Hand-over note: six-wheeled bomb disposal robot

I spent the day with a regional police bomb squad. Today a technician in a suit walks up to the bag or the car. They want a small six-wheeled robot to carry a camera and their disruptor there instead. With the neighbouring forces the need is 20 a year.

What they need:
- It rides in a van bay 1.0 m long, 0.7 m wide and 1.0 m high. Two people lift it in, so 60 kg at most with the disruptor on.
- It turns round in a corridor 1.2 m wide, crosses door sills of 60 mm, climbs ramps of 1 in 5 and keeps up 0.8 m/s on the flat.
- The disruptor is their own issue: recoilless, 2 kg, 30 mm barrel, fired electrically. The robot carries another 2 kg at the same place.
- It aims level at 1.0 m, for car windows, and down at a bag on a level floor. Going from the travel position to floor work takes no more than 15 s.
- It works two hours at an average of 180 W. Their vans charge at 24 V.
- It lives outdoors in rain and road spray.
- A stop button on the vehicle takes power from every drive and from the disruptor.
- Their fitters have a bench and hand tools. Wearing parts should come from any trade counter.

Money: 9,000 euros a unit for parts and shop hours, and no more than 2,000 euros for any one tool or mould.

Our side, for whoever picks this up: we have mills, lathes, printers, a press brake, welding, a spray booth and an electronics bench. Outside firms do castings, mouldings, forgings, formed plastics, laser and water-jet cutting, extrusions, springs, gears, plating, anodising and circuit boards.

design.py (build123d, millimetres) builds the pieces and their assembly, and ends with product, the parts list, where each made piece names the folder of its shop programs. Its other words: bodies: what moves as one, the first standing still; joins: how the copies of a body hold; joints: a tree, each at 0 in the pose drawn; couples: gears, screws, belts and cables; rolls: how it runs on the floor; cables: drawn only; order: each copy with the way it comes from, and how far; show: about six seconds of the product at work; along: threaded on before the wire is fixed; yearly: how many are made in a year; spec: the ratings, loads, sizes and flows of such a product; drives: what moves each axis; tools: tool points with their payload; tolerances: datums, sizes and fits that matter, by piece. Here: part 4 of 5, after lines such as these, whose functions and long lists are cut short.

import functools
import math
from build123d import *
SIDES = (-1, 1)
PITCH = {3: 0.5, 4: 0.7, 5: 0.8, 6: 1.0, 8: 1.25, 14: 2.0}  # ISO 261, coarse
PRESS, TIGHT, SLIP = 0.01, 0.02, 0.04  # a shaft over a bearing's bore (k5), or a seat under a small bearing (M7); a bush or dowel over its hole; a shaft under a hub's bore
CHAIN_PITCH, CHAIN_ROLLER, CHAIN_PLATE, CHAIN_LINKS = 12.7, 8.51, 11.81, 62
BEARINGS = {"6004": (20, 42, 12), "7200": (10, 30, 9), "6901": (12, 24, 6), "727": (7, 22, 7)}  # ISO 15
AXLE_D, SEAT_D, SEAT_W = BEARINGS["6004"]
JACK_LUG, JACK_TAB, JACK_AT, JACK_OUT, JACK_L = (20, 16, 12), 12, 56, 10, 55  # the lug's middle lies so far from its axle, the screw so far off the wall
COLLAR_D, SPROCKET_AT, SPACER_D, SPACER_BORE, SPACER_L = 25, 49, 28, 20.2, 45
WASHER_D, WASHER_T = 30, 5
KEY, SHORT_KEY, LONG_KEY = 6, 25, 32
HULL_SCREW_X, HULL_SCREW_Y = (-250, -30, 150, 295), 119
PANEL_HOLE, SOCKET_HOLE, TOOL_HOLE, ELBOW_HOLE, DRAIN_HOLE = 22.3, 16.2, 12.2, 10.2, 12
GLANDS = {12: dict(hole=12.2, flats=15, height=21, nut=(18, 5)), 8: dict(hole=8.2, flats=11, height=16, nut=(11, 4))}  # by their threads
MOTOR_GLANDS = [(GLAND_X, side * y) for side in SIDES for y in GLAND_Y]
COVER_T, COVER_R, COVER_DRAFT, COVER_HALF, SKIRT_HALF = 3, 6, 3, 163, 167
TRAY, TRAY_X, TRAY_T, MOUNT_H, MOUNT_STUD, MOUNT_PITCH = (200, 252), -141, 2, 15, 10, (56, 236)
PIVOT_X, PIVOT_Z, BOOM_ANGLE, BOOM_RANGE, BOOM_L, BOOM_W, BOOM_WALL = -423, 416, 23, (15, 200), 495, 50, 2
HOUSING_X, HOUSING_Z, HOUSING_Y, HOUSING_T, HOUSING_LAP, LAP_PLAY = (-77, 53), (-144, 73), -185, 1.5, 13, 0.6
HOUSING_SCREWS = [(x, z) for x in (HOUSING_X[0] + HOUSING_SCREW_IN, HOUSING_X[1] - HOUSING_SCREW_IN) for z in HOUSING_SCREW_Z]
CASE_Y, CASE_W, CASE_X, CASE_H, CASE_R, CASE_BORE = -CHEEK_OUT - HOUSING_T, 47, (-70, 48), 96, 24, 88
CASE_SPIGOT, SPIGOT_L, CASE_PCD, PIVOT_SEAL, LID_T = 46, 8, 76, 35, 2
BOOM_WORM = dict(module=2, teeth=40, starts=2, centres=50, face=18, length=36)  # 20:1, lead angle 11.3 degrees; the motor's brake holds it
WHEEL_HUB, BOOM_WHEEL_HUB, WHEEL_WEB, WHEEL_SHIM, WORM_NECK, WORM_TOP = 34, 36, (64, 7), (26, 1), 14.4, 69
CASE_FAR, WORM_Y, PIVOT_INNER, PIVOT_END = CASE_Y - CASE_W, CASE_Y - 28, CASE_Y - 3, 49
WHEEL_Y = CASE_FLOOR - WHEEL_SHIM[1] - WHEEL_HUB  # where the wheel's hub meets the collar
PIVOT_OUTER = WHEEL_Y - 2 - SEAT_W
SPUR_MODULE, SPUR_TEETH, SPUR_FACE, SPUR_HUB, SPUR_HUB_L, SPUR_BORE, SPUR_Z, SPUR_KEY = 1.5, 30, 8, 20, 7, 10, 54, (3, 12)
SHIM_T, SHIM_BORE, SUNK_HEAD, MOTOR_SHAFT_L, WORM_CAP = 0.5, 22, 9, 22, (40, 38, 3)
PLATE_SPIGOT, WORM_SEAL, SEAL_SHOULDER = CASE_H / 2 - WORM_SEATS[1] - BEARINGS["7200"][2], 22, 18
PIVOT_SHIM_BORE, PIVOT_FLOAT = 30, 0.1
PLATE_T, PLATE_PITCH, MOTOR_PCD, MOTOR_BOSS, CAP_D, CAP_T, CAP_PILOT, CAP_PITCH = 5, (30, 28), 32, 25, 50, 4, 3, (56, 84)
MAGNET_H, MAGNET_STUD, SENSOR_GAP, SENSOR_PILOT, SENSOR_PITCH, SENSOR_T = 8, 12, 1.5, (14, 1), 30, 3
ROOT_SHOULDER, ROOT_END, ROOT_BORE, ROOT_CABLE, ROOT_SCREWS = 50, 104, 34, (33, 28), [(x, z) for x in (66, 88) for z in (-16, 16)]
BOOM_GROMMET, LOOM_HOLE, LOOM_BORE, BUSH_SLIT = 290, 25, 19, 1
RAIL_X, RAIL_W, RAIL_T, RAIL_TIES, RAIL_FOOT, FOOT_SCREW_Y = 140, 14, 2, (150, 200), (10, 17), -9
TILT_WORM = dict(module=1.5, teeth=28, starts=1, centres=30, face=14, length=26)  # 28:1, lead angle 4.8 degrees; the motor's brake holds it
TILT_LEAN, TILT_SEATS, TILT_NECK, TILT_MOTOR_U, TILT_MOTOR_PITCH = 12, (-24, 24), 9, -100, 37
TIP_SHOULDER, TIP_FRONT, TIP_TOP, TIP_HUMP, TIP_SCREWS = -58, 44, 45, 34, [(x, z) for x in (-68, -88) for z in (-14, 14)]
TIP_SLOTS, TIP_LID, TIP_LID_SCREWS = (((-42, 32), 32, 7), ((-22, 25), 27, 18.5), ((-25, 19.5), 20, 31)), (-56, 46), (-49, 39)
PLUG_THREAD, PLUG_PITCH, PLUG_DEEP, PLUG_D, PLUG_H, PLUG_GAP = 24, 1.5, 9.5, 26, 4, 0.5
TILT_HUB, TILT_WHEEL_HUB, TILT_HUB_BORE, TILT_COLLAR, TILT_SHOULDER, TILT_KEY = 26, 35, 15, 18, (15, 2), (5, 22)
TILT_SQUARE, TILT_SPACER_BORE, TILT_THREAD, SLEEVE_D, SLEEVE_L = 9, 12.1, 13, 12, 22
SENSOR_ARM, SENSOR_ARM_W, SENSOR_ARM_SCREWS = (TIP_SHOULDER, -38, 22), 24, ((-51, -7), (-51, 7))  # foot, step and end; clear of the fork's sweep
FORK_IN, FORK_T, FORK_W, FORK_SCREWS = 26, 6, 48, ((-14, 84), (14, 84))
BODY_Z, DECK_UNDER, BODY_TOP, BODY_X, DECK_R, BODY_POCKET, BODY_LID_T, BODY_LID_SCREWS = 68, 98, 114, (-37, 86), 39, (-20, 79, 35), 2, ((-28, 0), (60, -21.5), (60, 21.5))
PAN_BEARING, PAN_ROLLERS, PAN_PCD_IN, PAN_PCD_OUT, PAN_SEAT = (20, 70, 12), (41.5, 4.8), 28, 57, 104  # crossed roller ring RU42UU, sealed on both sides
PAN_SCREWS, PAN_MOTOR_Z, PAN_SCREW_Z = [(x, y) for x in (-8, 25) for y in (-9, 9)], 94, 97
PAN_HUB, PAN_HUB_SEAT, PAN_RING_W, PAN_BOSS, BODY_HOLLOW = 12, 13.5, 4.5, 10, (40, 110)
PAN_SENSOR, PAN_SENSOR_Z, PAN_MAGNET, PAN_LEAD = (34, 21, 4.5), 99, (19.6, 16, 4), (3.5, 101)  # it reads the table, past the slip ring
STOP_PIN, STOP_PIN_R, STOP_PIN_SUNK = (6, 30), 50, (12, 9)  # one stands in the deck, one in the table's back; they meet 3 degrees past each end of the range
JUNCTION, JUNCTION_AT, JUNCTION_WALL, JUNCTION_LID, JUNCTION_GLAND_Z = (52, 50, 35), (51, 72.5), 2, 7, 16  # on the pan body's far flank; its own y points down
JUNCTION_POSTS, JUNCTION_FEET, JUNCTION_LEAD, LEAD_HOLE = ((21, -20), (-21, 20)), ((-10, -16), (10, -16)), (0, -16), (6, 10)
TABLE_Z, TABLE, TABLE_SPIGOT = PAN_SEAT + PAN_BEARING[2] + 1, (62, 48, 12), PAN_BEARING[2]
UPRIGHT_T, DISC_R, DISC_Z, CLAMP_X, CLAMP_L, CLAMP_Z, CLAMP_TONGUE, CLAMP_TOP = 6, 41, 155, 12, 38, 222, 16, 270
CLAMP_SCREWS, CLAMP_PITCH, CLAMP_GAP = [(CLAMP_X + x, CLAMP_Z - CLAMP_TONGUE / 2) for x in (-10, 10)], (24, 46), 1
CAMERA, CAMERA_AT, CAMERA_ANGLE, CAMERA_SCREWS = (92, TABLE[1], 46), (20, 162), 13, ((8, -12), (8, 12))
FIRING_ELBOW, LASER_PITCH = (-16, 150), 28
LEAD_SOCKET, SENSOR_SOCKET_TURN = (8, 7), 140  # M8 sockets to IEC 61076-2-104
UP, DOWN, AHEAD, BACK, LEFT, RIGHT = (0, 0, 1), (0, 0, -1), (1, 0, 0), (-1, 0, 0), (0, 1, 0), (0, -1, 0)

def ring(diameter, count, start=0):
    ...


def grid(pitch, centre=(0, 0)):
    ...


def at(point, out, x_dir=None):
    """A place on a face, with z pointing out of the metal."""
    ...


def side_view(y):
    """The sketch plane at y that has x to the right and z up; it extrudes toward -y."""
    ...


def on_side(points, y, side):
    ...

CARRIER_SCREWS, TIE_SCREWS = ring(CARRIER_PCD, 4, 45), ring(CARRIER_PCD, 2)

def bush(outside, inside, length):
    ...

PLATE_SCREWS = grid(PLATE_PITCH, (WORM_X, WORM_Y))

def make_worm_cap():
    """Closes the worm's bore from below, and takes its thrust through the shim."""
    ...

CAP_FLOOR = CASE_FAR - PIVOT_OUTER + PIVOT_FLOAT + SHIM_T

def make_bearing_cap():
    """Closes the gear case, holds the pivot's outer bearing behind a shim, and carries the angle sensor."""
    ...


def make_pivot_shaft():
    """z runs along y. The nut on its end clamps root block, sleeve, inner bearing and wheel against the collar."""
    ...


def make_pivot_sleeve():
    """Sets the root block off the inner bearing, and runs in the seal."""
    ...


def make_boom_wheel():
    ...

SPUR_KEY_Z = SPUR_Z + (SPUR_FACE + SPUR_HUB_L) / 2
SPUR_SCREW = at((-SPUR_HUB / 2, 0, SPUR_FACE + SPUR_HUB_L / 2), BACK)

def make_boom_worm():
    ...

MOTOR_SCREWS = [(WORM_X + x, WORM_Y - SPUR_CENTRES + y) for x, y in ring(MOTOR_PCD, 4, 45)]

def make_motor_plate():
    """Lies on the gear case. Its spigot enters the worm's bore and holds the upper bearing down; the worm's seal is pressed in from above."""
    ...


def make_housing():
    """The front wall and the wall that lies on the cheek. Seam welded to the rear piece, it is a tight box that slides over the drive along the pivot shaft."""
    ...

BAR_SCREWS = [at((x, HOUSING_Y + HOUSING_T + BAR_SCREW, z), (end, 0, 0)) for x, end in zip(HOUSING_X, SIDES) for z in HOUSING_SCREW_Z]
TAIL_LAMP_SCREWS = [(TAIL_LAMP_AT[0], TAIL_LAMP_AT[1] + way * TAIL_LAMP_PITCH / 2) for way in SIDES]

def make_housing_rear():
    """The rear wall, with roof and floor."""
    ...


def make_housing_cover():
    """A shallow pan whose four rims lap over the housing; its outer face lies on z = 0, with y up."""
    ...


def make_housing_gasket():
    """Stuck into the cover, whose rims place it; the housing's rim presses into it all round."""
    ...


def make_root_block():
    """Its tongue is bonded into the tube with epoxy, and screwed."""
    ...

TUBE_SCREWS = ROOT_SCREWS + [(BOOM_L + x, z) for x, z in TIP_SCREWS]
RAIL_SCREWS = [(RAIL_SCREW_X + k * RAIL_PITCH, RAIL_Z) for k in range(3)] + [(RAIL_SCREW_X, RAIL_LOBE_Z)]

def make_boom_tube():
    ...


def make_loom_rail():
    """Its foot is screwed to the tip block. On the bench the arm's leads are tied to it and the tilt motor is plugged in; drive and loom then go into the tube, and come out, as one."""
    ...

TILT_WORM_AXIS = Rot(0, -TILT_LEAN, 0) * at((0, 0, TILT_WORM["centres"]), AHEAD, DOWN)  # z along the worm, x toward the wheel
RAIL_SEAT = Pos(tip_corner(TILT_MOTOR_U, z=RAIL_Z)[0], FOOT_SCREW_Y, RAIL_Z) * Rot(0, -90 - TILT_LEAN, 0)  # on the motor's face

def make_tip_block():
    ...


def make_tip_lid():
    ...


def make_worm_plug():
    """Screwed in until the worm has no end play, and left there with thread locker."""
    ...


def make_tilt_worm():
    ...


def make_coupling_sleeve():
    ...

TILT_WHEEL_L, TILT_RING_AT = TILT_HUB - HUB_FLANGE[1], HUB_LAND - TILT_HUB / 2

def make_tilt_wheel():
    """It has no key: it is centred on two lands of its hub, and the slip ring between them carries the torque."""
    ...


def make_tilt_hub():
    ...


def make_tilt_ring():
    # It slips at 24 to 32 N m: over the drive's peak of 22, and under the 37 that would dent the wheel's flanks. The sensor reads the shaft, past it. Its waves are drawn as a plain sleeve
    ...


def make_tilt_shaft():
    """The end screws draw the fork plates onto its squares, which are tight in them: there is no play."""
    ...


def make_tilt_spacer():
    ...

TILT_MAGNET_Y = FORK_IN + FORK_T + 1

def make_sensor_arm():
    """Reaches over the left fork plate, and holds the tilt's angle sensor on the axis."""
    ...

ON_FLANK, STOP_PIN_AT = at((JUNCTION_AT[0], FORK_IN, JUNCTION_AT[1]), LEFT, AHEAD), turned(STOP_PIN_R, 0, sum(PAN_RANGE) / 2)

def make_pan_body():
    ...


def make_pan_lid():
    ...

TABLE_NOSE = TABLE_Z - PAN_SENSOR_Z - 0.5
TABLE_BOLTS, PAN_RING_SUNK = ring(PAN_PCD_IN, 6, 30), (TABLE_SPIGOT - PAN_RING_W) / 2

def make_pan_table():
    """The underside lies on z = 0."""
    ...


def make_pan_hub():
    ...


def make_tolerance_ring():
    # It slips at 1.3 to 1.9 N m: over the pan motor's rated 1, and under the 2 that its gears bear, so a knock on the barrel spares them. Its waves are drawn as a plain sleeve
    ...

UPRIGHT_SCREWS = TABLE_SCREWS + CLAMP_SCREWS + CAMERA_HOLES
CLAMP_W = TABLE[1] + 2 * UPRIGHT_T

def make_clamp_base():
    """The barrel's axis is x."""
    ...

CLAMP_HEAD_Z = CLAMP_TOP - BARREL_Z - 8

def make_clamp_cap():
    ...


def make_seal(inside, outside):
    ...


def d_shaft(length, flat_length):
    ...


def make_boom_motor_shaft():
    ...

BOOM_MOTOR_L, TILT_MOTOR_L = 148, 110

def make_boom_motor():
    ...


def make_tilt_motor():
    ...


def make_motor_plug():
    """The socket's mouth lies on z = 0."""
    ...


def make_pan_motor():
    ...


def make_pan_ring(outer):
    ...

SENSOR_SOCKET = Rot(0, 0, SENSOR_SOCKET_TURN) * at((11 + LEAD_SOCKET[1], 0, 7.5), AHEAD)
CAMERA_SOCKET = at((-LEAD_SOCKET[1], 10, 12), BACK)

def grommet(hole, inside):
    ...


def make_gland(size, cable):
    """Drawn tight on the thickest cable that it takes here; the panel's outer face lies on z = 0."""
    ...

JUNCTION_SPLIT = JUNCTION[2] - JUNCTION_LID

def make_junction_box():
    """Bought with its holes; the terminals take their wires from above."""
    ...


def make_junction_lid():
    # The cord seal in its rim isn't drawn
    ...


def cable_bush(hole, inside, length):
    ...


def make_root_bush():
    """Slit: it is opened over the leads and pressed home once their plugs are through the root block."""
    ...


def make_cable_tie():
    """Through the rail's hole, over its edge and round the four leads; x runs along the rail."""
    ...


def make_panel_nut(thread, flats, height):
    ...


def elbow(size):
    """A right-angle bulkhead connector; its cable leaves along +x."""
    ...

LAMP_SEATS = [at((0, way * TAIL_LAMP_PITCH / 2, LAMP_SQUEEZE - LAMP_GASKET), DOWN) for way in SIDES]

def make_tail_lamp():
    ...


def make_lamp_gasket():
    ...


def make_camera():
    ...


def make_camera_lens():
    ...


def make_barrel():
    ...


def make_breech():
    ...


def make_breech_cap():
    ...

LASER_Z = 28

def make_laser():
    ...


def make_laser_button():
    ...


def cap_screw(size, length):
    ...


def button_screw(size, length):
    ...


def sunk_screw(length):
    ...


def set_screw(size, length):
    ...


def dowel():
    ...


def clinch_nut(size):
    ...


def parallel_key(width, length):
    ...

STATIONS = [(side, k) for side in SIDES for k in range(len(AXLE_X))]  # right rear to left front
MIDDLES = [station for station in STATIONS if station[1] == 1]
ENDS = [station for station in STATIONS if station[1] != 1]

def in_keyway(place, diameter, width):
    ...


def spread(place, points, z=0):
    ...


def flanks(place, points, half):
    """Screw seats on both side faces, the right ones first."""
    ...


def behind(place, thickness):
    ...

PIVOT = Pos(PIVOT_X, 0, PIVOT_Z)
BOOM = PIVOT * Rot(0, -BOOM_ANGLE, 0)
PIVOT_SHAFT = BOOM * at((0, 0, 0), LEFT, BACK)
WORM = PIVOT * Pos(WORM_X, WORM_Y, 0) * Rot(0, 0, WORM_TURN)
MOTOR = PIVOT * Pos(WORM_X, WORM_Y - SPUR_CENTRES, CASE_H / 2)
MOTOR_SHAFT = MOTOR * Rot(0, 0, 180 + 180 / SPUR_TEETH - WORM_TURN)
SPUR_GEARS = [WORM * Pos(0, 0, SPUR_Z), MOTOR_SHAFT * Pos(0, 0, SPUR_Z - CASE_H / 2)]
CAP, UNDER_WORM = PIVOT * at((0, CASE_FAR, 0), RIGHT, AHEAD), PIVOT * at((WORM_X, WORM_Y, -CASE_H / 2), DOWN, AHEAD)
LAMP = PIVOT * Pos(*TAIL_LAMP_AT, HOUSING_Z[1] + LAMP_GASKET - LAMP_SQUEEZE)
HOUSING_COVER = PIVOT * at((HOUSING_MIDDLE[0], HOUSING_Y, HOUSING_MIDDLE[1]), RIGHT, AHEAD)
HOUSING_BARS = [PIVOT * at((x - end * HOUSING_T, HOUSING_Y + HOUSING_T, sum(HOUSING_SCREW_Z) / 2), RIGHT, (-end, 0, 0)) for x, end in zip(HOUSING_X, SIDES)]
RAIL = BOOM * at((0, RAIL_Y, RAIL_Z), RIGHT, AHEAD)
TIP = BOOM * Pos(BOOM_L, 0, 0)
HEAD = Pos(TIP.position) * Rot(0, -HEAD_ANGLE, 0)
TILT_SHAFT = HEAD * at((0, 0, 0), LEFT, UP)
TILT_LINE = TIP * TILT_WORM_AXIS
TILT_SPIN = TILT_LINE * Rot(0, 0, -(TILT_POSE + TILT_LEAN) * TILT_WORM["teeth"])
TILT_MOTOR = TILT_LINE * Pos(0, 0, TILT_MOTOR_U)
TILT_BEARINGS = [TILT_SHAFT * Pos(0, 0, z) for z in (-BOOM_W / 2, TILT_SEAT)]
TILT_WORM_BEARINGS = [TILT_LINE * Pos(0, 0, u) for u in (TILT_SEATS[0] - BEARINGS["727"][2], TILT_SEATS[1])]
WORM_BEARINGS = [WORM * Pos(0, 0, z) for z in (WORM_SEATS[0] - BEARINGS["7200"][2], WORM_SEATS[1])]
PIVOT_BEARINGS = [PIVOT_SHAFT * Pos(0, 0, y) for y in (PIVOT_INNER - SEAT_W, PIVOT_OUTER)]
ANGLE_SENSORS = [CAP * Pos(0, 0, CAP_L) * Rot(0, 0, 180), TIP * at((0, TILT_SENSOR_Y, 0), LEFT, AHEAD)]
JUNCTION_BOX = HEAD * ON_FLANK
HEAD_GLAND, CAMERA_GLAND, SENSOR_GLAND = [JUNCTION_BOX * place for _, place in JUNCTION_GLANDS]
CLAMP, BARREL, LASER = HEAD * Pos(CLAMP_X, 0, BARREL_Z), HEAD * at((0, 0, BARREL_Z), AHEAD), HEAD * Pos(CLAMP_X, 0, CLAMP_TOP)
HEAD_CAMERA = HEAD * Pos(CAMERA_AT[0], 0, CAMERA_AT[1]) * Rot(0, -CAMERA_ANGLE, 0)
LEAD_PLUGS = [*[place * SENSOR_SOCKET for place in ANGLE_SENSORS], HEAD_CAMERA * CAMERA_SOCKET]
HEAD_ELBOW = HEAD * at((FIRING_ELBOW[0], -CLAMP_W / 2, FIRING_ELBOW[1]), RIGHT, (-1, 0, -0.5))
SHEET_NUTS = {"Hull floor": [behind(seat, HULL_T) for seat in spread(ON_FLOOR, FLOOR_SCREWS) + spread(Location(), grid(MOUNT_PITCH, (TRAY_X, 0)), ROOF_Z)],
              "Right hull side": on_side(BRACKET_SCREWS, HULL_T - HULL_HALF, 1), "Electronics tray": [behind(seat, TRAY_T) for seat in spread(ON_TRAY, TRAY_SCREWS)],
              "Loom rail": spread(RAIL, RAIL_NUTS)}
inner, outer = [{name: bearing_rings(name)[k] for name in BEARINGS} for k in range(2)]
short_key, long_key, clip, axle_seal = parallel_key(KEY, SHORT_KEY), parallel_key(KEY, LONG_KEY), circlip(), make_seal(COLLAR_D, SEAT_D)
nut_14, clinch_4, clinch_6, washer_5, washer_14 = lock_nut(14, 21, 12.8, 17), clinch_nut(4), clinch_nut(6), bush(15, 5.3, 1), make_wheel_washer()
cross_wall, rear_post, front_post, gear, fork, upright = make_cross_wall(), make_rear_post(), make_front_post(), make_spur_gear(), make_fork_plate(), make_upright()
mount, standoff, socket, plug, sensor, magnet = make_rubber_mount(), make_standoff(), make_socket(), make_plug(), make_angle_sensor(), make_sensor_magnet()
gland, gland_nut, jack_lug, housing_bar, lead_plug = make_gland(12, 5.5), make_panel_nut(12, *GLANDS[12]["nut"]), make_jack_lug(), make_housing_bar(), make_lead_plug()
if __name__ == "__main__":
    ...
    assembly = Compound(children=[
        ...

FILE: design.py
        *[place * inner["6004"] for place in PIVOT_BEARINGS],  # Pivot bearing inner ring
        behind(PIVOT_SHAFT * Pos(0, 0, CASE_Y + SPIGOT_L), 0) * make_seal(COLLAR_D, PIVOT_SEAL),  # Pivot seal-1
        PIVOT_SHAFT * make_pivot_shaft(),  # Pivot shaft-1
        PIVOT_SHAFT * Pos(0, 0, PIVOT_INNER) * make_pivot_sleeve(),  # Pivot sleeve-1
        *[place * magnet for place in (behind(PIVOT_SHAFT, -PIVOT_OUTER), HEAD * at((0, TILT_MAGNET_Y, 0), LEFT))],  # Sensor magnet
        in_keyway(PIVOT_SHAFT * Pos(0, 0, WHEEL_Y + WHEEL_HUB / 2), AXLE_D, KEY) * long_key,  # Boom wheel key-1
        in_keyway(PIVOT_SHAFT, AXLE_D, KEY) * long_key,  # Boom key-1
        PIVOT_SHAFT * Pos(0, 0, WORM_Y) * make_boom_wheel(),  # Boom worm wheel-1
        PIVOT_SHAFT * Pos(0, 0, WHEEL_Y + WHEEL_HUB) * bush(WHEEL_SHIM[0], AXLE_D + SLIP, WHEEL_SHIM[1]),  # Wheel shim-1
        CAP * make_bearing_cap(),  # Bearing cap-1

        CAP * Pos(0, 0, CAP_FLOOR - SHIM_T) * bush(SEAT_D - 0.2, PIVOT_SHIM_BORE, SHIM_T),  # Pivot shim-1
        *[seat * cap_screw(4, 12) for seat in spread(CAP, grid(CAP_PITCH), CAP_T)],  # Cap screw
        *[place * sensor for place in ANGLE_SENSORS],  # Angle sensor
        *[seat * button_screw(3, 8) for place in ANGLE_SENSORS for seat in spread(place, ring(SENSOR_PITCH, 2), SENSOR_T)],  # Sensor screw
        *[place * lead_plug for place in LEAD_PLUGS],  # Lead plug
        WORM * make_boom_worm(),  # Boom worm-1
        *[place * outer["7200"] for place in WORM_BEARINGS],  # Boom worm bearing outer ring
        *[place * inner["7200"] for place in WORM_BEARINGS],  # Boom worm bearing inner ring
        behind(UNDER_WORM, 0) * bush(BEARINGS["7200"][1] - 0.2, SHIM_BORE, SHIM_T),  # Worm shim-1
        UNDER_WORM * make_worm_cap(),  # Worm cap-1
        *[seat * button_screw(4, 10) for seat in spread(UNDER_WORM, grid(PLATE_PITCH), WORM_CAP[2])],  # Worm cap screw
        PIVOT * Pos(0, 0, CASE_H / 2) * make_motor_plate(),  # Motor plate-1
        behind(WORM * Pos(0, 0, CASE_H / 2 + PLATE_T), 0) * make_seal(SPUR_BORE - SLIP, WORM_SEAL),  # Worm seal-1
        *[seat * sunk_screw(12) for seat in spread(PIVOT, PLATE_SCREWS + MOTOR_SCREWS, CASE_H / 2 + PLATE_T)],  # Motor plate screw
        MOTOR * make_boom_motor(),  # Boom motor-1
        MOTOR_SHAFT * make_boom_motor_shaft(),  # Boom motor shaft-1
        *[in_keyway(place * Pos(0, 0, SPUR_KEY_Z - SPUR_Z), SPUR_BORE, SPUR_KEY[0]) * parallel_key(*SPUR_KEY) for place in SPUR_GEARS],  # Gear key
        *[place * gear for place in SPUR_GEARS],  # Spur gear
        *[place * SPUR_SCREW * Pos(0, 0, 6 - (SPUR_HUB - SPUR_BORE + PRESS) / 2) * set_screw(4, 6) for place in SPUR_GEARS],  # Gear set screw
        PIVOT * make_housing(),  # Drive housing-1
        PIVOT * make_housing_rear(),  # Housing rear wall-1
        *[place * housing_bar for place in HOUSING_BARS],  # Housing bar
        HOUSING_COVER * make_housing_cover(),  # Housing cover-1
        HOUSING_COVER * Pos(0, 0, -HOUSING_T) * make_housing_gasket(),  # Housing gasket-1
        *[PIVOT * seat * button_screw(4, 10) for seat in on_side(HOUSING_SCREWS, HOUSING_Y, -1) + BAR_SCREWS],  # Housing screw
        LAMP * make_tail_lamp(),  # Tail lamp-1
        LAMP * make_lamp_gasket(),  # Lamp gasket-1
        *[behind(seat, HOUSING_T) * button_screw(4, 8) for seat in spread(PIVOT, TAIL_LAMP_SCREWS, HOUSING_Z[1])],  # Lamp screw

        BOOM * make_root_block(),  # Root block-1
        PIVOT_SHAFT * Pos(0, 0, BOOM_W / 2) * washer_14,  # Pivot washer-1
        PIVOT_SHAFT * Pos(0, 0, BOOM_W / 2 + WASHER_T) * nut_14,  # Pivot nut-1
        BOOM * at((ROOT_CABLE[0], BOOM_W / 2, 0), LEFT, BACK) * make_root_bush(),  # Root bush-1
        BOOM * make_boom_tube(),  # Boom tube-1
        *[seat * button_screw(4, 10) for seat in flanks(BOOM, TUBE_SCREWS, BOOM_W / 2)],  # Tube screw
        RAIL * make_loom_rail(),  # Loom rail-1
        TIP * RAIL_SEAT * Pos(0, 0, RAIL_T) * cap_screw(3, 8),  # Rail foot screw-1
        *[RAIL * Pos(x, 0, 0) * make_cable_tie() for x in RAIL_TIES],  # Cable tie
        *[BOOM * seat * button_screw(4, 6) for seat in on_side(RAIL_SCREWS, -BOOM_W / 2, -1)],  # Rail screw
        BOOM * at((BOOM_GROMMET, BOOM_W / 2, 0), LEFT) * grommet(LOOM_HOLE, LOOM_BORE),  # Boom grommet-1
        TIP * make_tip_block(),  # Tip block-1
        TIP * Pos(0, 0, -BOOM_W / 2) * make_tip_lid(),  # Tip lid-1
        *[TIP * behind(Pos(x, 0, -BOOM_W / 2), LID_T) * button_screw(3, 8) for x in TIP_LID_SCREWS],  # Tip lid screw
        TIP * make_sensor_arm(),  # Sensor arm-1
        *[behind(seat, LID_T) * clinch_nut(3) for seat in spread(ANGLE_SENSORS[1], ring(SENSOR_PITCH, 2))],  # Sensor nut
        *[TIP * seat * button_screw(3, 8) for seat in on_side(SENSOR_ARM_SCREWS, BOOM_W / 2 + LID_T, 1)],  # Sensor arm screw
        TILT_MOTOR * make_tilt_motor(),  # Tilt motor-1
        TILT_MOTOR * Pos(0, 0, -TILT_MOTOR_L) * make_motor_plug(),  # Tilt motor plug-1
        TILT_SPIN * Pos(0, 0, TILT_MOTOR_U) * d_shaft(SLEEVE_L / 2 + 1.5, SLEEVE_L / 2),  # Tilt motor shaft-1
        *[behind(seat, 3) * cap_screw(3, 8) for seat in spread(TILT_MOTOR, ring(TILT_MOTOR_PITCH, 2, 90))],  # Tilt motor screw
        TILT_SPIN * Pos(0, 0, TILT_MOTOR_U + 2) * make_coupling_sleeve(),  # Coupling sleeve-1
        TILT_SPIN * make_tilt_worm(),  # Tilt worm-1
        *[place * outer["727"] for place in TILT_WORM_BEARINGS],  # Tilt worm bearing outer ring
        *[place * inner["727"] for place in TILT_WORM_BEARINGS],  # Tilt worm bearing inner ring
        TILT_LINE * Pos(0, 0, TIP_FRONT + PLUG_GAP) * make_worm_plug(),  # Worm plug-1

        TILT_SHAFT * make_tilt_shaft(),  # Tilt shaft-1
        in_keyway(TILT_SHAFT, TILT_HUB_BORE, TILT_KEY[0]) * parallel_key(*TILT_KEY),  # Tilt key-1
        TILT_SHAFT * make_tilt_hub(),  # Tilt hub-1
        TILT_SHAFT * Pos(0, 0, TILT_RING_AT) * make_tilt_ring(),  # Tilt tolerance ring-1
        TILT_SHAFT * make_tilt_wheel(),  # Tilt worm wheel-1
        behind(TILT_SHAFT, TILT_HUB / 2) * make_tilt_spacer(),  # Tilt spacer-1
        *[place * outer["6901"] for place in TILT_BEARINGS],  # Tilt bearing outer ring
        *[place * inner["6901"] for place in TILT_BEARINGS],  # Tilt bearing inner ring
        *[HEAD * at((0, side * FORK_IN, 0), (0, side, 0), (-side, 0, 0)) * fork for side in SIDES],  # Fork plate
        *[seat * washer_5 for seat in flanks(HEAD, [(0, 0)], FORK_IN + FORK_T)],  # Fork washer
        *[seat * button_screw(5, 12) for seat in [HEAD * at((0, -TILT_MAGNET_Y, 0), RIGHT)] + flanks(HEAD, FORK_SCREWS, FORK_IN + FORK_T)],  # Fork screw
        HEAD * make_pan_body(),  # Pan body-1
        HEAD * Pos(0, 0, BODY_Z) * make_pan_lid(),  # Pan lid-1
        *[behind(seat, BODY_LID_T) * button_screw(3, 8) for seat in spread(HEAD, BODY_LID_SCREWS, BODY_Z)],  # Pan lid screw
        HEAD * Pos(0, 0, PAN_MOTOR_Z) * make_pan_motor(),  # Pan motor-1
        HEAD * Pos(0, 0, PAN_MOTOR_Z) * d_shaft(TABLE_Z - PAN_MOTOR_Z - 1, PAN_BEARING[2]),  # Pan motor shaft-1
        *[seat * button_screw(3, 8) for seat in spread(HEAD, PAN_SCREWS, PAN_SCREW_Z)],  # Pan motor screw
        HEAD * Pos(0, 0, PAN_SENSOR_Z) * bush(*PAN_SENSOR),  # Pan angle sensor-1
        HEAD * Pos(0, 0, TABLE_Z - TABLE_NOSE) * bush(*PAN_MAGNET),  # Pan sensor ring-1
        *[HEAD * place * dowel() for place in (Pos(*STOP_PIN_AT, BODY_TOP - STOP_PIN_SUNK[0]), at((STOP_PIN_SUNK[1] - TABLE[0] / 2, 0, TABLE_Z + TABLE[2] / 2), BACK))],  # Pan stop pin
        JUNCTION_BOX * make_junction_box(),  # Junction box-1
        JUNCTION_BOX * make_junction_lid(),  # Junction lid-1
        *[seat * button_screw(4, 10) for seat in spread(JUNCTION_BOX, JUNCTION_FEET, JUNCTION_WALL)],  # Junction screw
        *[seat * cap_screw(3, 14) for seat in spread(JUNCTION_BOX, JUNCTION_POSTS, JUNCTION[2])],  # Junction lid screw
        JUNCTION_BOX * Pos(*JUNCTION_LEAD, JUNCTION_WALL) * grommet(LEAD_HOLE[0], 3.5),  # Junction grommet-1
        SENSOR_GLAND * make_gland(8, 2.5),  # Small gland-1
        behind(SENSOR_GLAND, JUNCTION_WALL) * make_panel_nut(8, *GLANDS[8]["nut"]),  # Small gland nut-1
        HEAD * Pos(0, 0, PAN_SEAT) * make_pan_ring(True),  # Pan bearing outer ring-1
        HEAD * Pos(0, 0, PAN_SEAT) * make_pan_ring(False),  # Pan bearing inner ring-1
        *[seat * cap_screw(3, 14) for seat in spread(HEAD, ring(PAN_PCD_OUT, 6), TABLE_Z - 4.3) + spread(HEAD, TABLE_BOLTS, TABLE_Z + TABLE[2] - 6)],  # Pan bearing screw

        HEAD * Pos(0, 0, TABLE_Z) * make_pan_table(),  # Pan table-1
        HEAD * Pos(0, 0, TABLE_Z - TABLE_SPIGOT) * make_pan_hub(),  # Pan hub-1
        HEAD * Pos(0, 0, TABLE_Z - (TABLE_SPIGOT + PAN_RING_W) / 2) * make_tolerance_ring(),  # Tolerance ring-1
        *[HEAD * Location(side_view(y)) * upright for y in (-TABLE[1] / 2, CLAMP_W / 2)],  # Upright
        *[seat * button_screw(4, 12) for seat in flanks(HEAD, UPRIGHT_SCREWS, CLAMP_W / 2)],  # Upright screw
        HEAD * at((FIRING_ELBOW[0], CLAMP_W / 2, FIRING_ELBOW[1]), LEFT) * cable_bush(TOOL_HOLE, 10, UPRIGHT_T),  # Cable bush-1
        HEAD_ELBOW * elbow(12),  # Tool connector-1
        HEAD_CAMERA * make_camera(),  # Head camera-1
        HEAD_CAMERA * at((CAMERA[0] - 22, 0, -4), AHEAD) * make_camera_lens(),  # Head camera lens-1
        CLAMP * make_clamp_base(),  # Barrel clamp base-1
        CLAMP * make_clamp_cap(),  # Barrel clamp cap-1
        *[seat * cap_screw(4, 25) for seat in spread(CLAMP, grid(CLAMP_PITCH), CLAMP_HEAD_Z)],  # Clamp screw
        BARREL * make_barrel(),  # Disruptor barrel-1
        BARREL * make_breech(),  # Disruptor breech-1
        BARREL * make_breech_cap(),  # Disruptor cap-1
        LASER * make_laser(),  # Aiming laser-1
        LASER * Pos(0, 0, LASER_Z + 7) * make_laser_button(),  # Laser button-1
        *[seat * button_screw(3, 8) for seat in spread(LASER, ring(LASER_PITCH, 2, 90), 3)],  # Laser screw
    ])


# ---------------------------------------------------------------- the product

def n(name, *numbers):
    """The copies of a piece, by their numbers."""
    return [f"{name}-{number}" for number in numbers or (1,)]


def every(name, count, first=1):
    return n(name, *range(first, first + count))


def one(*names):
    return [f"{name}-1" for name in names]


def rings(name, *numbers):
    return n(f"{name} outer ring", *numbers) + n(f"{name} inner ring", *numbers)


def point(place, *local):
    return [round(v, 3) for v in (place * Pos(*local)).position]


def way(place, direction=UP):
    return [round(v, 6) for v in (place * Pos(direction)).position - place.position]


def put(copies, direction=None, travel=40):
    return {"put": copies, "from": list(direction), "travel": travel} if direction else {"put": copies}


def group(name, *steps):
    return {"group": name, "steps": list(steps)}


def made(name, material, finish, **more):
    return {name: {"folder": name.lower().replace(" ", "_"), "material": material, "finish": finish, **more}}


def bought(names, article, finish=None, grams=None, material=None, threads=None, **more):
    entry = {"bought": article, "finish": finish, "grams": grams, "material": material, "threads": threads, **more}
    return {name: {word: value for word, value in entry.items() if value} for name in names.split(", ")}


def screws(names, article):
    return bought(names, f"{article} with nylon locking patch", "stainless steel")


def thread(male, d, pitch, start, end):
    return {"male": male, "d": d, "pitch": pitch, "from": list(start), "to": list(end)}


def axial(male, d, pitch, start, end):
    return [thread(male, d, pitch, (0, 0, start), (0, 0, end))]


def taps(size, places, depth):
    return [thread(False, size, PITCH[size], point(place, 0, 0, 0), point(place, 0, 0, -depth)) for place in places]


def lead_socket(place):
    return [thread(True, LEAD_SOCKET[0], 1, point(place, 0, 0, 0), point(place, 0, 0, -LEAD_SOCKET[1]))]


PLATE, SHEET, BLACK, BRIGHT, OLIVE = "aluminium 6061-T6", "aluminium 5052-H32", "#232325 anodised aluminium", "aluminium", "#6b6238 paint"
WHEEL_MOTOR = "right-angle planetary gear motor 24 V 250 W 40:1, 25 N m at 75 rpm, hollow shaft 20, with spring brake and its hand release, encoder and suppression"
BOOM_MOTOR = "planetary gear motor 42 mm 24 V 60 rpm 94:1, 5 N m at 2.8 A, keyed shaft 10, with spring brake, encoder and suppression"
TILT_GEARMOTOR = "coreless planetary gear motor 28 mm 24 V 140 rpm 62:1, 1.9 N m at 1.9 A, with flange, spring brake, encoder, suppression and plug"
BOOM_SET, TILT_SET = [f"worm gear set, module {pair['module']}, {pair['teeth']} teeth, {pair['starts']}-start, centres {pair['centres']}: hardened and ground worm shaft, throated wheel of CuSn12Ni with {hole}"
                      for pair, hole in ((BOOM_WORM, "keyway"), (TILT_WORM, "a stepped bore, H7"))]
PAN_ENCODER = "absolute magnetic ring encoder 34 mm, bore 16, 5 V, analogue output"
ROLLER_RING = "bolted crossed roller bearing 20 x 70 x 12, static 8.35 kN, sealed on both sides"
PAN_MOTOR = "worm gear motor 46 x 32, 24 V 4 W 600:1, 1 N m at 8 rpm, with encoder and suppression"
BOOM_THRUST, TILT_THRUST = "angular contact ball bearing 7200 B, 10 x 30 x 9, static 3.35 kN", "angular contact ball bearing 727 AC, 7 x 22 x 7, static 1.4 kN"
DISRUPTOR, STOP_BUTTON = "recoilless water-jet disruptor for a 30 mm clamp, with its own arming key", "emergency stop button 22 mm with high collar, latching, IP65"
ZOOM_CAMERA = "sealed zoom camera 12 V 6 W, RS-485 control, with sun shade, ring of white LEDs, fixed lead and an M8 socket for a laser"
RED_LAMP, SEALED_BOX = "LED tail lamp 24 V 2 W, red, with M4 inserts and base gasket", "sealed junction box 52 x 50 x 35, IP66, 14 screw terminals"
GLAND, SMALL_GLAND = "cable gland M12 x 1.5, cable 3 to 6.5 mm, nylon, IP68, with lock nut", "cable gland M8 x 1.25, cable 2 to 3.5 mm, nylon, IP68, with lock nut"

PIECES = {
    **made("Tub", SHEET, BLACK), **made("Cross wall", SHEET, BLACK), **made("Tail plate", SHEET, BLACK), **made("Jack lug", SHEET, BLACK),
    **made("Hull floor", SHEET, BLACK), **made("Right hull side", SHEET, BLACK), **made("Left hull side", SHEET, BLACK),
    **made("Rear post", PLATE, BRIGHT), **made("Front post", PLATE, BRIGHT), **made("Cover", "ABS", OLIVE),
    **made("Battery pad", "foam", "black foam"), **made("Battery strap", SHEET, BRIGHT), **made("Electronics tray", SHEET, BRIGHT),
    **made("Controller board", "FR4", "green plastic"), **made("Aerial bracket", SHEET, BRIGHT),
    **made("Hull gasket", "foam", "black foam"), **made("Tie rod", PLATE, BRIGHT), **made("Pan hub", "steel C45", "blackened steel"),
    **made("Bearing carrier", PLATE, BLACK), **made("End axle", "steel C45", "zinc steel"), **made("Drive axle", "steel C45", "zinc steel"),
    **made("Wheel spacer", PLATE, BLACK), **made("Wheel washer", "steel C45", "zinc steel"), **made("Bearing spacer", PLATE, BRIGHT), **made("Nut plate", SHEET, BLACK),
    **made("Near cheek", PLATE, BLACK), **made("Far cheek", PLATE, BLACK), **made("Cheek spacer", PLATE, BRIGHT), **made("Boom buffer", "rubber EPDM", "black rubber"),
    **made("Gear case", PLATE, BRIGHT), **made("Worm cap", SHEET, BRIGHT), **made("Bearing cap", PLATE, BRIGHT), **made("Motor plate", PLATE, BRIGHT),
    **made("Pivot shaft", "alloy steel 42CrMo4", "zinc steel"), **made("Pivot sleeve", "steel C45", "zinc steel"), **made("Pivot washer", "steel C45", "zinc steel", folder="wheel_washer"),
    **made("Drive housing", SHEET, BRIGHT), **made("Housing rear wall", SHEET, BRIGHT), **made("Housing cover", SHEET, BRIGHT),
    **made("Housing bar", PLATE, BRIGHT), **made("Housing gasket", "foam", "black foam"),
    **made("Root block", PLATE, BRIGHT), **made("Boom tube", "aluminium 6063-T6", BRIGHT), **made("Loom rail", SHEET, BRIGHT), **made("Tip lid", SHEET, BRIGHT), **made("Sensor arm", SHEET, BLACK),
    **made("Tip block", PLATE, BRIGHT, threads=[thread(False, PLUG_THREAD, PLUG_PITCH, point(TILT_WORM_AXIS, 0, 0, TIP_FRONT), point(TILT_WORM_AXIS, 0, 0, TIP_FRONT - PLUG_DEEP))]),
    **made("Worm plug", PLATE, BRIGHT, threads=axial(True, PLUG_THREAD, PLUG_PITCH, -2, -PLUG_DEEP + 0.5)),
    **made("Tilt shaft", "alloy steel 42CrMo4", "zinc steel"), **made("Tilt hub", "alloy steel 42CrMo4", "blackened steel"), **made("Tilt spacer", PLATE, BRIGHT), **made("Coupling sleeve", "steel C45", "blackened steel"),
    **made("Fork plate", PLATE, BLACK), **made("Pan body", PLATE, BLACK), **made("Pan lid", SHEET, BLACK), **made("Pan table", PLATE, BLACK),
    **made("Upright", PLATE, BLACK), **made("Barrel clamp base", PLATE, BLACK), **made("Barrel clamp cap", PLATE, BLACK),

    **bought("Wheel gearbox", WHEEL_MOTOR, BRIGHT, 1350, "aluminium", taps(6, spread(Location(), CARRIER_SCREWS), 14)),
    **bought("Wheel motor", WHEEL_MOTOR, "black paint", 2000, "steel"),
    **bought("Wheel gearbox shaft", WHEEL_MOTOR, "steel", 200, "steel"), **bought("Brake release lever", WHEEL_MOTOR, "zinc steel", 14, "steel"),
    **bought("Rim", "die-cast kart wheel 5 inch x 116, tubeless, with safety humps and valve hole, hub bore 20 with keyway", BRIGHT, 607, "aluminium"),
    **bought("Tyre", "tubeless tyre 10 x 5.00-5, turf tread", "#3c3c3c rubber", 1150, "rubber"),
    **bought("Tyre valve", "snap-in tyre valve TR412", "black rubber", 8, "rubber"),
    **bought("Sprocket", "sprocket 08B-1, 19 teeth, bore 20 with keyway", "blackened steel", 330, "steel C45"),
    **bought("Double sprocket", "double sprocket for two chains 08B-1, 19 teeth, bore 20 with keyway", "blackened steel", 505, "steel C45"),
    **bought("Chain", f"roller chain 08B-1, simplex, {CHAIN_LINKS} pitches", "grey steel", 550, "steel"),
    **bought("Axle bearing outer ring, Axle bearing inner ring, Pivot bearing outer ring, Pivot bearing inner ring", "BEARING 6004"),
    **bought("Boom worm bearing outer ring", BOOM_THRUST, "steel", 21, "steel"), **bought("Boom worm bearing inner ring", BOOM_THRUST, "steel", 9, "steel"),
    **bought("Worm shim", "shim ring 22 x 30 x 0.5, steel, DIN 988", "steel", 1.3, "steel"),  # the thickness is picked to take out the worm's end play
    **bought("Pivot shim", "shim ring 30 x 42 x 0.5, steel, DIN 988", "steel", 2.6, "steel"),  # the thickness is picked to leave the pivot 0.05 to 0.15 of float
    **bought("Wheel shim", "shim ring 20 x 26 x 1, steel, DIN 988", "steel", 1.7, "steel"),
    **bought("Boom worm", BOOM_SET, "steel", 163, "steel"), **bought("Boom worm wheel", BOOM_SET, "bronze", 641, "phosphor bronze"),
    **bought("Tilt worm", TILT_SET, "steel", 79, "steel"), **bought("Tilt worm wheel", TILT_SET, "bronze", 139, "phosphor bronze"),
    **bought("Spur gear", "spur gear, module 1.5, 30 teeth, bore 10 with keyway and tapped hub", "blackened steel", 104, "steel C45", taps(4, [SPUR_SCREW], (SPUR_HUB - SPUR_BORE) / 2)),
    **bought("Tilt bearing outer ring, Tilt bearing inner ring", "BEARING 6901"),
    **bought("Tilt worm bearing outer ring", TILT_THRUST, "steel", 9, "steel"), **bought("Tilt worm bearing inner ring", TILT_THRUST, "steel", 4, "steel"),
    **bought("Tolerance ring", "tolerance ring 12 x 13.5 x 4.5, slip torque 1.6 N m", "stainless steel", 0.25, "stainless spring steel 301"),
    **bought("Tilt tolerance ring", "tolerance ring 25 x 27 x 20, slip torque 28 N m", "stainless steel", 3.6, "stainless spring steel 301"),
    **bought("Pan bearing outer ring", ROLLER_RING, "steel", 205, "steel"),
    **bought("Pan bearing inner ring", ROLLER_RING, "steel", 85, "steel", taps(3, spread(Location(), TABLE_BOLTS, PAN_BEARING[2]), PAN_BEARING[2])),
    **bought("Axle seal", "rotary shaft seal 25 x 42 x 7, type AS, nbr", "black rubber", 13, "rubber"),
    **bought("Pivot seal", "rotary shaft seal 25 x 35 x 7, type A, nbr", "black rubber", 8, "rubber"),
    **bought("Worm seal", "rotary shaft seal 10 x 22 x 7, type A, nbr", "black rubber", 4.6, "rubber"),
    **bought("Axle circlip", "shaft circlip DIN 471 20 x 1.2, groove 19 x 1.3", "blackened spring steel", 1.3, "spring steel"),
    **bought("Sprocket key", "parallel key DIN6885 A 6 x 6 x 25, steel C45", "bright steel", 6.7, "steel C45"),
    **bought("Gearbox key, Wheel key, Boom key, Boom wheel key", "parallel key DIN6885 A 6 x 6 x 32, steel C45", "bright steel", 8.7, "steel C45"),
    **bought("Tilt key", "parallel key DIN6885 A 5 x 5 x 22, steel C45", "bright steel", 4.1, "steel C45"),
    **bought("Gear key", "parallel key DIN6885 A 3 x 3 x 12, steel C45", "bright steel", 0.8, "steel C45"),
    **bought("Pan stop pin", "hardened dowel pin 6 m6 x 30, steel, ISO 8734", "bright steel", 6.6, "steel"),
    **bought("Boom motor", BOOM_MOTOR, "steel", 900, "steel", taps(4, spread(Location(), ring(MOTOR_PCD, 4, 45)), 8)),
    **bought("Boom motor shaft", BOOM_MOTOR, "steel", 17, "steel"),
    **bought("Tilt motor", TILT_GEARMOTOR, "steel", 290, "steel"),
    **bought("Tilt motor shaft", TILT_GEARMOTOR, "steel", 4, "steel"),
    **bought("Tilt motor plug", "latching cable plug Micro-Fit 3.0, keyed, 8 poles, 5 A", "black plastic", 2, "PA6"),
    **bought("Pan motor", PAN_MOTOR, "steel", 170, "steel", taps(3, spread(Location(), PAN_SCREWS), 6)),
    **bought("Pan motor shaft", PAN_MOTOR, "steel", 5, "steel"),
    **bought("Angle sensor", "absolute magnetic encoder 22 mm, 5 V, analogue output", "black plastic", 14, "PBT-GF30", lead_socket(SENSOR_SOCKET)),
    **bought("Lead plug", "moulded cable plug M8, keyed, 3 poles, IP67", "black plastic", 4, "PA6", axial(False, LEAD_SOCKET[0], 1, 0, 1 - LEAD_SOCKET[1])),
    **bought("Sensor magnet", "encoder magnet 6 x 2.5, diametral, in a non-magnetic holder screw M5 x 12", "stainless steel", 6.6, "stainless steel 316", axial(True, 5, PITCH[5], 0, -MAGNET_STUD)),
    **bought("Pan angle sensor", PAN_ENCODER, "black plastic", 5, "PBT-GF30"), **bought("Pan sensor ring", PAN_ENCODER, "grey steel", 3, "steel"),

    **bought("Battery", "LiFePO4 battery 24 V 20 Ah with protection board, thermistor and lifting straps", "#27303f plastic", 5000, "ABS"),
    **bought("Fuse block", "fuse block 32 V with a bolt-down fuse 50 A and blade fuses 15 A and 7.5 A", "black plastic", 85, "PA6"),
    **bought("Contactor", "DC contactor 80 A, coil 24 V 4 W", "black plastic", 210, "PA6"),
    **bought("Battery isolator switch", "battery isolator key switch 75 A", "black plastic", 80, "PA6", axial(True, 22, 1, 0, 9)),
    **bought("Wheel motor driver", "two-channel motor driver 24 V 2 x 30 A, serial input, with settable current limits", "#232325 anodised aluminium", 190, "aluminium"),
    **bought("Command radio", "radio modem 868 MHz 5 V 1 W with aerial socket and a fail-safe switched output", BRIGHT, 70, "aluminium"),
    **bought("Video transmitter", "video transmitter 12 V 4 W, two channels, with aerial socket", BRIGHT, 45, "aluminium"),
    **bought("Whip aerial", "whip aerial 868 MHz with spring foot", "stainless steel", 70, "stainless steel 304", axial(True, 10, 0.75, 0, -12)),
    **bought("Video aerial", "stub aerial 2.4 GHz, bulkhead", "chrome", 25, "brass", axial(True, 10, 0.75, 0, -12)),
    **bought("Elbow connector", "right-angle bulkhead coaxial connector", "chrome", 18, "brass", axial(True, 10, 0.75, 0, -13)),
    **bought("Emergency stop collar", STOP_BUTTON, "yellow plastic", 12, "PA6", axial(True, 22, 1, 0, -13)),
    **bought("Emergency stop button", STOP_BUTTON, "red plastic", 14, "PA6"),
    **bought("Emergency stop contacts", "screw-on contact block, normally closed, 24 V 6 A", "black plastic", 22, "PA6", axial(False, 22, 1, -COVER_T, -COVER_T - 11)),
    # No two unlike leads share a connector: the poles differ, and the tool's is smaller
    **{name: entry for lead, poles, amps in (("Boom", 12, 5), ("Tilt", 10, 5), ("Head", 14, 3)) for name, entry in {
        **bought(f"{lead} socket", f"circular panel socket M16, keyed, {poles} poles, {amps} A, IP67", "chrome", 12, "brass", axial(True, 16, 1, 0, -8) + axial(True, 16, 1, 2.5, 11)),
        **bought(f"{lead} plug", f"circular cable plug M16, keyed, {poles} poles, {amps} A, IP67", "black plastic", 16, "PA6", axial(False, 16, 1, 4, 11))}.items()},
    **bought("Tool socket", "circular panel socket M12, insulated, keyed, 2 poles and screen, 4 A, IP67", "black plastic", 4, "PA6", axial(True, 12, 1, 0, -8) + axial(True, 12, 1, 2.5, 11)),
    **bought("Tool plug", "circular cable plug M12, insulated, keyed, 2 poles and screen, 4 A, IP67", "black plastic", 10, "PA6", axial(False, 12, 1, 4, 11)),
    **bought("Tool connector", "right-angle bulkhead connector M12, 2 insulated poles in a screening shell, 4 A, IP67, with screw terminals", "chrome", 18, "brass", axial(True, 12, 1, 0, -13)),
    **bought("Charge socket", "circular panel socket M16, keyed, 2 poles, 7 A, IP67", "chrome", 12, "brass", axial(True, 16, 1, 0, -8) + axial(True, 16, 1, 2.5, 11)),
    **bought("Charge socket cap", "dust cap M16", "black plastic", 3, "PA6", axial(False, 16, 1, 4, 11)),
    **bought("Headlamp, Work lamp", "LED panel lamp 22 mm, 24 V 3 W", "chrome", 26, "aluminium", axial(True, 22, 1, 0, -12)),
    **bought("Headlamp lens, Work lamp lens", "LED panel lamp 22 mm, 24 V 3 W", "clear", 3, "glass"),
    **bought("Driving camera", "panel camera 22 mm, 12 V 1 W", "black paint", 36, "aluminium", axial(True, 22, 1, 0, -12)),
    **bought("Driving camera lens", "panel camera 22 mm, 12 V 1 W", "clear", 3, "glass"),
    **bought("Reversing camera", "short wide-angle panel camera 22 mm, 12 V 1 W", "black paint", 24, "aluminium", axial(True, 22, 1, 0, -12)),
    **bought("Reversing camera lens", "short wide-angle panel camera 22 mm, 12 V 1 W", "clear", 3, "glass"),
    **bought("Tail lamp", RED_LAMP, "#e0402e plastic", 70, "acrylic", taps(4, LAMP_SEATS, 8)),
    **bought("Lamp gasket", RED_LAMP, "black rubber", 3, "rubber EPDM"),
    **bought("Head camera", ZOOM_CAMERA, "white paint", 230, "aluminium", taps(4, flanks(Location(), CAMERA_SCREWS, CAMERA[1] / 2), 9) + lead_socket(CAMERA_SOCKET)),
    **bought("Head camera lens", ZOOM_CAMERA, "black plastic", 20, "glass"),
    **bought("Aiming laser", "aiming laser 5 V, class 2, on its post", "black paint", 45, "aluminium"),
    **bought("Laser button", "aiming laser 5 V, class 2, on its post", "red plastic", 1, "ABS"),
    **bought("Junction box", SEALED_BOX, "black plastic", 30, "PC", taps(3, spread(Location(), JUNCTION_POSTS, JUNCTION_SPLIT), 10)), **bought("Junction lid", SEALED_BOX, "black plastic", 9, "PC"),
    **bought("Disruptor barrel", DISRUPTOR, "blackened steel", 1250, "steel"),
    **bought("Disruptor breech", DISRUPTOR, BRIGHT, 600, "aluminium"),
    **bought("Disruptor cap", DISRUPTOR, "black paint", 150, "aluminium"),

    **bought("Rubber mount", "rubber buffer mount 15 x 15 M4, two studs 10 mm", "black rubber", 8, "rubber", axial(True, 4, 0.7, 0, -MOUNT_STUD) + axial(True, 4, 0.7, MOUNT_H, MOUNT_H + MOUNT_STUD)),
    **bought("Cable gland", GLAND, "black plastic", 3.9, "PA6", axial(True, 12, 1.5, 0, -7)), **bought("Gland nut", GLAND, "black plastic", 1, "PA6", axial(False, 12, 1.5, 0, GLANDS[12]["nut"][1])),
    **bought("Small gland", SMALL_GLAND, "black plastic", 1.8, "PA6", axial(True, 8, PITCH[8], 0, -7)),
    **bought("Small gland nut", SMALL_GLAND, "black plastic", 0.3, "PA6", axial(False, 8, PITCH[8], 0, GLANDS[8]["nut"][1])),
    **bought("Drain valve", "push-in duckbill drain valve for a 12 mm hole, 2 mm panel", "black rubber", 1, "rubber EPDM", flexible=True),
    **bought("Junction grommet", "rubber grommet for a 6 mm hole, 6 x 3.5, 2 mm panel", "black rubber", 0.25, "rubber", flexible=True),
    **bought("Boom grommet", "slit rubber grommet for a 25 mm hole, 25 x 19, 2 mm panel", "black rubber", 3, "rubber", flexible=True),
    **bought("Cover seal", "self-adhesive lip seal strip 14 x 6, EPDM, 2.1 m", "black rubber", 75, "rubber EPDM"),
    **bought("Cable tie", "cable tie 2.5 x 100, nylon, 80 N", "black plastic", 0.25, "PA6", flexible=True),
    **bought("Aerial and elbow nut", "panel nut M10 x 0.75", "chrome", 2, "brass", axial(False, 10, 0.75, 0, 3)),
    **bought("Tool nut", "panel nut M12 x 1", "black plastic", 0.4, "PA6", axial(False, 12, 1, 0, 3)),
    **bought("Socket nut", "panel nut M16 x 1", "chrome", 3, "brass", axial(False, 16, 1, 0, 3)),
    **bought("Panel nut", "panel nut M22 x 1", "black plastic", 1.5, "PA6", axial(False, 22, 1, 0, 4)),
    **bought("Cover washer, Fork washer", "large or penny washer ISO7093 M5, 15 x 1, stainless steel", "stainless steel", 1.2, "stainless steel 304"),
    **bought("Sealing washer", "sealing washer 5 x 14 x 1.2, EPDM", "black rubber", 0.2, "rubber EPDM"),
    **bought("Cable bush", "flanged cable bush for a 12 mm hole, bore 10", "black plastic", 0.5, "PA6"),
    **bought("Root bush", "slit flanged cable bush for a 28 mm hole, bore 25", "black plastic", 1.5, "PA6"),
    **bought("Clinch nut", "CLINCH M6"), **bought("Flange nut", "CLINCH M5"), **bought("Sheet nut", "CLINCH M4"), **bought("Sensor nut", "CLINCH M3"), **bought("Standoff", "STANDOFF M3x10"),
    **bought("Wheel nut, Pivot nut", "ISO7040 M14"), **bought("Tray nut", "ISO10511 M4"),
    **bought("Carrier screw, Tie screw", "hex flange bolt M6 x 20, class 8.8, zinc plated, DIN 6921, with nylon locking patch", "zinc steel", 8.9, "steel", axial(True, 6, PITCH[6], -2, -20)),
    **bought("Jack screw", f"ISO4017 M6x{JACK_L}", "stainless steel"), **bought("Jack nut", "ISO4032 M6", "stainless steel"),
    **screws("Cheek screw", "ISO4762 M6x20"), **screws("Case screw", "ISO4762 M6x16"), **screws("Spacer screw", "ISO4762 M6x80"),
    **screws("Hull screw", "ISO7380 M5x8"), **screws("Strap screw", "ISO7380 M5x10"), **screws("Post screw, Cover screw, Fork screw", "ISO7380 M5x12"),
    **screws("Rail screw", "ISO7380 M4x6"), **screws("Unit screw, Bracket screw, Lamp screw", "ISO7380 M4x8"),
    **screws("Tube screw, Junction screw, Worm cap screw, Housing screw", "ISO7380 M4x10"), **screws("Upright screw", "ISO7380 M4x12"),
    **screws("Cap screw", "ISO4762 M4x12"), **screws("Motor plate screw", "ISO10642 M4x12"), **screws("Clamp screw", "ISO4762 M4x25"),
    **screws("Sensor screw, Sensor arm screw, Tip lid screw, Pan lid screw, Pan motor screw, Laser screw, Board screw", "ISO7380 M3x8"),
    **screws("Tilt motor screw, Rail foot screw", "ISO4762 M3x8"), **screws("Pan bearing screw, Junction lid screw", "ISO4762 M3x14"),
    **screws("Gear set screw", "ISO4026 M4x6"),
}


def wheel_name(side, k):
    return f"{'right' if side < 0 else 'left'} {('rear', 'middle', 'front')[k]} wheel"


def by_station(station):
    """The number of a wheel, and its axle and sprocket."""
    number = STATIONS.index(station) + 1
    if station in MIDDLES:
        return number, *n("Drive axle", MIDDLES.index(station) + 1), *n("Double sprocket", MIDDLES.index(station) + 1)
    return number, *n("End axle", ENDS.index(station) + 1), *n("Sprocket", ENDS.index(station) + 1)


def wheel_body(station):
    number, axle_copy, sprocket_copy = by_station(station)
    driven = [f"{name}-{MIDDLES.index(station) + 1}" for name in ("Wheel gearbox shaft", "Gearbox key")] if station in MIDDLES else []
    return [axle_copy, sprocket_copy, *driven, *every("Axle bearing inner ring", 2, 2 * number - 1),
            *[f"{name}-{number}" for name in ("Bearing spacer", "Axle circlip", "Sprocket key", "Wheel spacer", "Wheel key", "Rim", "Tyre", "Tyre valve", "Wheel washer", "Wheel nut")]]


def sheet_nuts(piece):
    owners = [name for name, seats in SHEET_NUTS.items() for _ in seats]
    return every("Sheet nut", owners.count(piece), owners.index(piece) + 1)


BOX_GLANDS = (len(MOTOR_GLANDS) + 1, len(MOTOR_GLANDS) + 2)

BODIES = {
    "hull": one("Tub"),
    **{wheel_name(*station): wheel_body(station) for station in STATIONS},
    "boom motor": [*one("Boom motor shaft"), "Spur gear-2", "Gear key-2", "Gear set screw-2"],
    "boom worm": [*one("Boom worm", "Spur gear", "Gear key", "Gear set screw"), *every("Boom worm bearing inner ring", 2)],
    "boom": [*one("Pivot shaft", "Sensor magnet", "Boom wheel key", "Boom key", "Boom worm wheel", "Wheel shim", "Pivot sleeve", "Pivot washer", "Pivot nut", "Root block", "Root bush", "Boom tube", "Boom grommet",
                  "Loom rail", "Rail foot screw", "Tip block", "Tip lid", "Tilt motor", "Tilt motor plug", "Worm plug", "Sensor arm"), "Angle sensor-2", "Lead plug-2", *n("Sensor screw", 3, 4),
             *every("Tube screw", 2 * len(TUBE_SCREWS)), *every("Rail screw", len(RAIL_SCREWS)), *sheet_nuts("Loom rail"),
             *[copy for name in ("Pivot bearing inner ring", "Cable tie", "Tip lid screw", "Tilt motor screw", "Sensor nut", "Sensor arm screw", "Tilt worm bearing outer ring", "Tilt bearing outer ring") for copy in every(name, 2)]],
    "tilt worm": [*one("Tilt worm", "Coupling sleeve", "Tilt motor shaft"), *every("Tilt worm bearing inner ring", 2)],
    "fork": [*one("Tilt shaft", "Tilt key", "Tilt hub", "Tilt tolerance ring", "Tilt worm wheel", "Tilt spacer", "Pan body", "Pan lid", "Pan motor", "Pan angle sensor", "Pan stop pin", "Pan bearing outer ring",
                  "Junction box", "Junction lid", "Junction grommet", "Small gland", "Small gland nut"), "Sensor magnet-2", *n("Cable gland", *BOX_GLANDS), *n("Gland nut", *BOX_GLANDS),
             *every("Tilt bearing inner ring", 2), *every("Fork plate", 2), *every("Fork washer", 2), *every("Fork screw", 5), *every("Pan lid screw", 3),
             *every("Pan motor screw", 4), *every("Junction screw", 2), *every("Junction lid screw", 2), *every("Pan bearing screw", 6)],
    "head": [*one("Pan motor shaft", "Pan bearing inner ring", "Pan table", "Pan hub", "Pan sensor ring", "Tolerance ring", "Head camera", "Head camera lens", "Barrel clamp base", "Barrel clamp cap", "Disruptor barrel",
                  "Disruptor breech", "Disruptor cap", "Aiming laser", "Laser button", "Cable bush", "Tool connector"), "Tool nut-2", "Pan stop pin-2", "Lead plug-3",
             *every("Pan bearing screw", 6, 7), *every("Upright", 2), *every("Upright screw", 2 * len(UPRIGHT_SCREWS)), *every("Clamp screw", 4), *every("Laser screw", 2)],
}


def wheel_joins(station):
    number, axle_copy, _ = by_station(station)
    return [*[[ring_copy, axle_copy, "press"] for ring_copy in every("Axle bearing inner ring", 2, 2 * number - 1)],
            *[[f"{name}-{number}", axle_copy, "press"] for name in ("Sprocket key", "Wheel key")],
            [f"Axle seal-{number}", f"Bearing carrier-{number}", "press"],
            [f"Axle circlip-{number}", axle_copy, "snap"], [f"Tyre-{number}", f"Rim-{number}", "press"], [f"Tyre valve-{number}", f"Rim-{number}", "snap"]]


FLANGE_NUTS = every("Flange nut", 2 * len(HULL_SCREW_X))
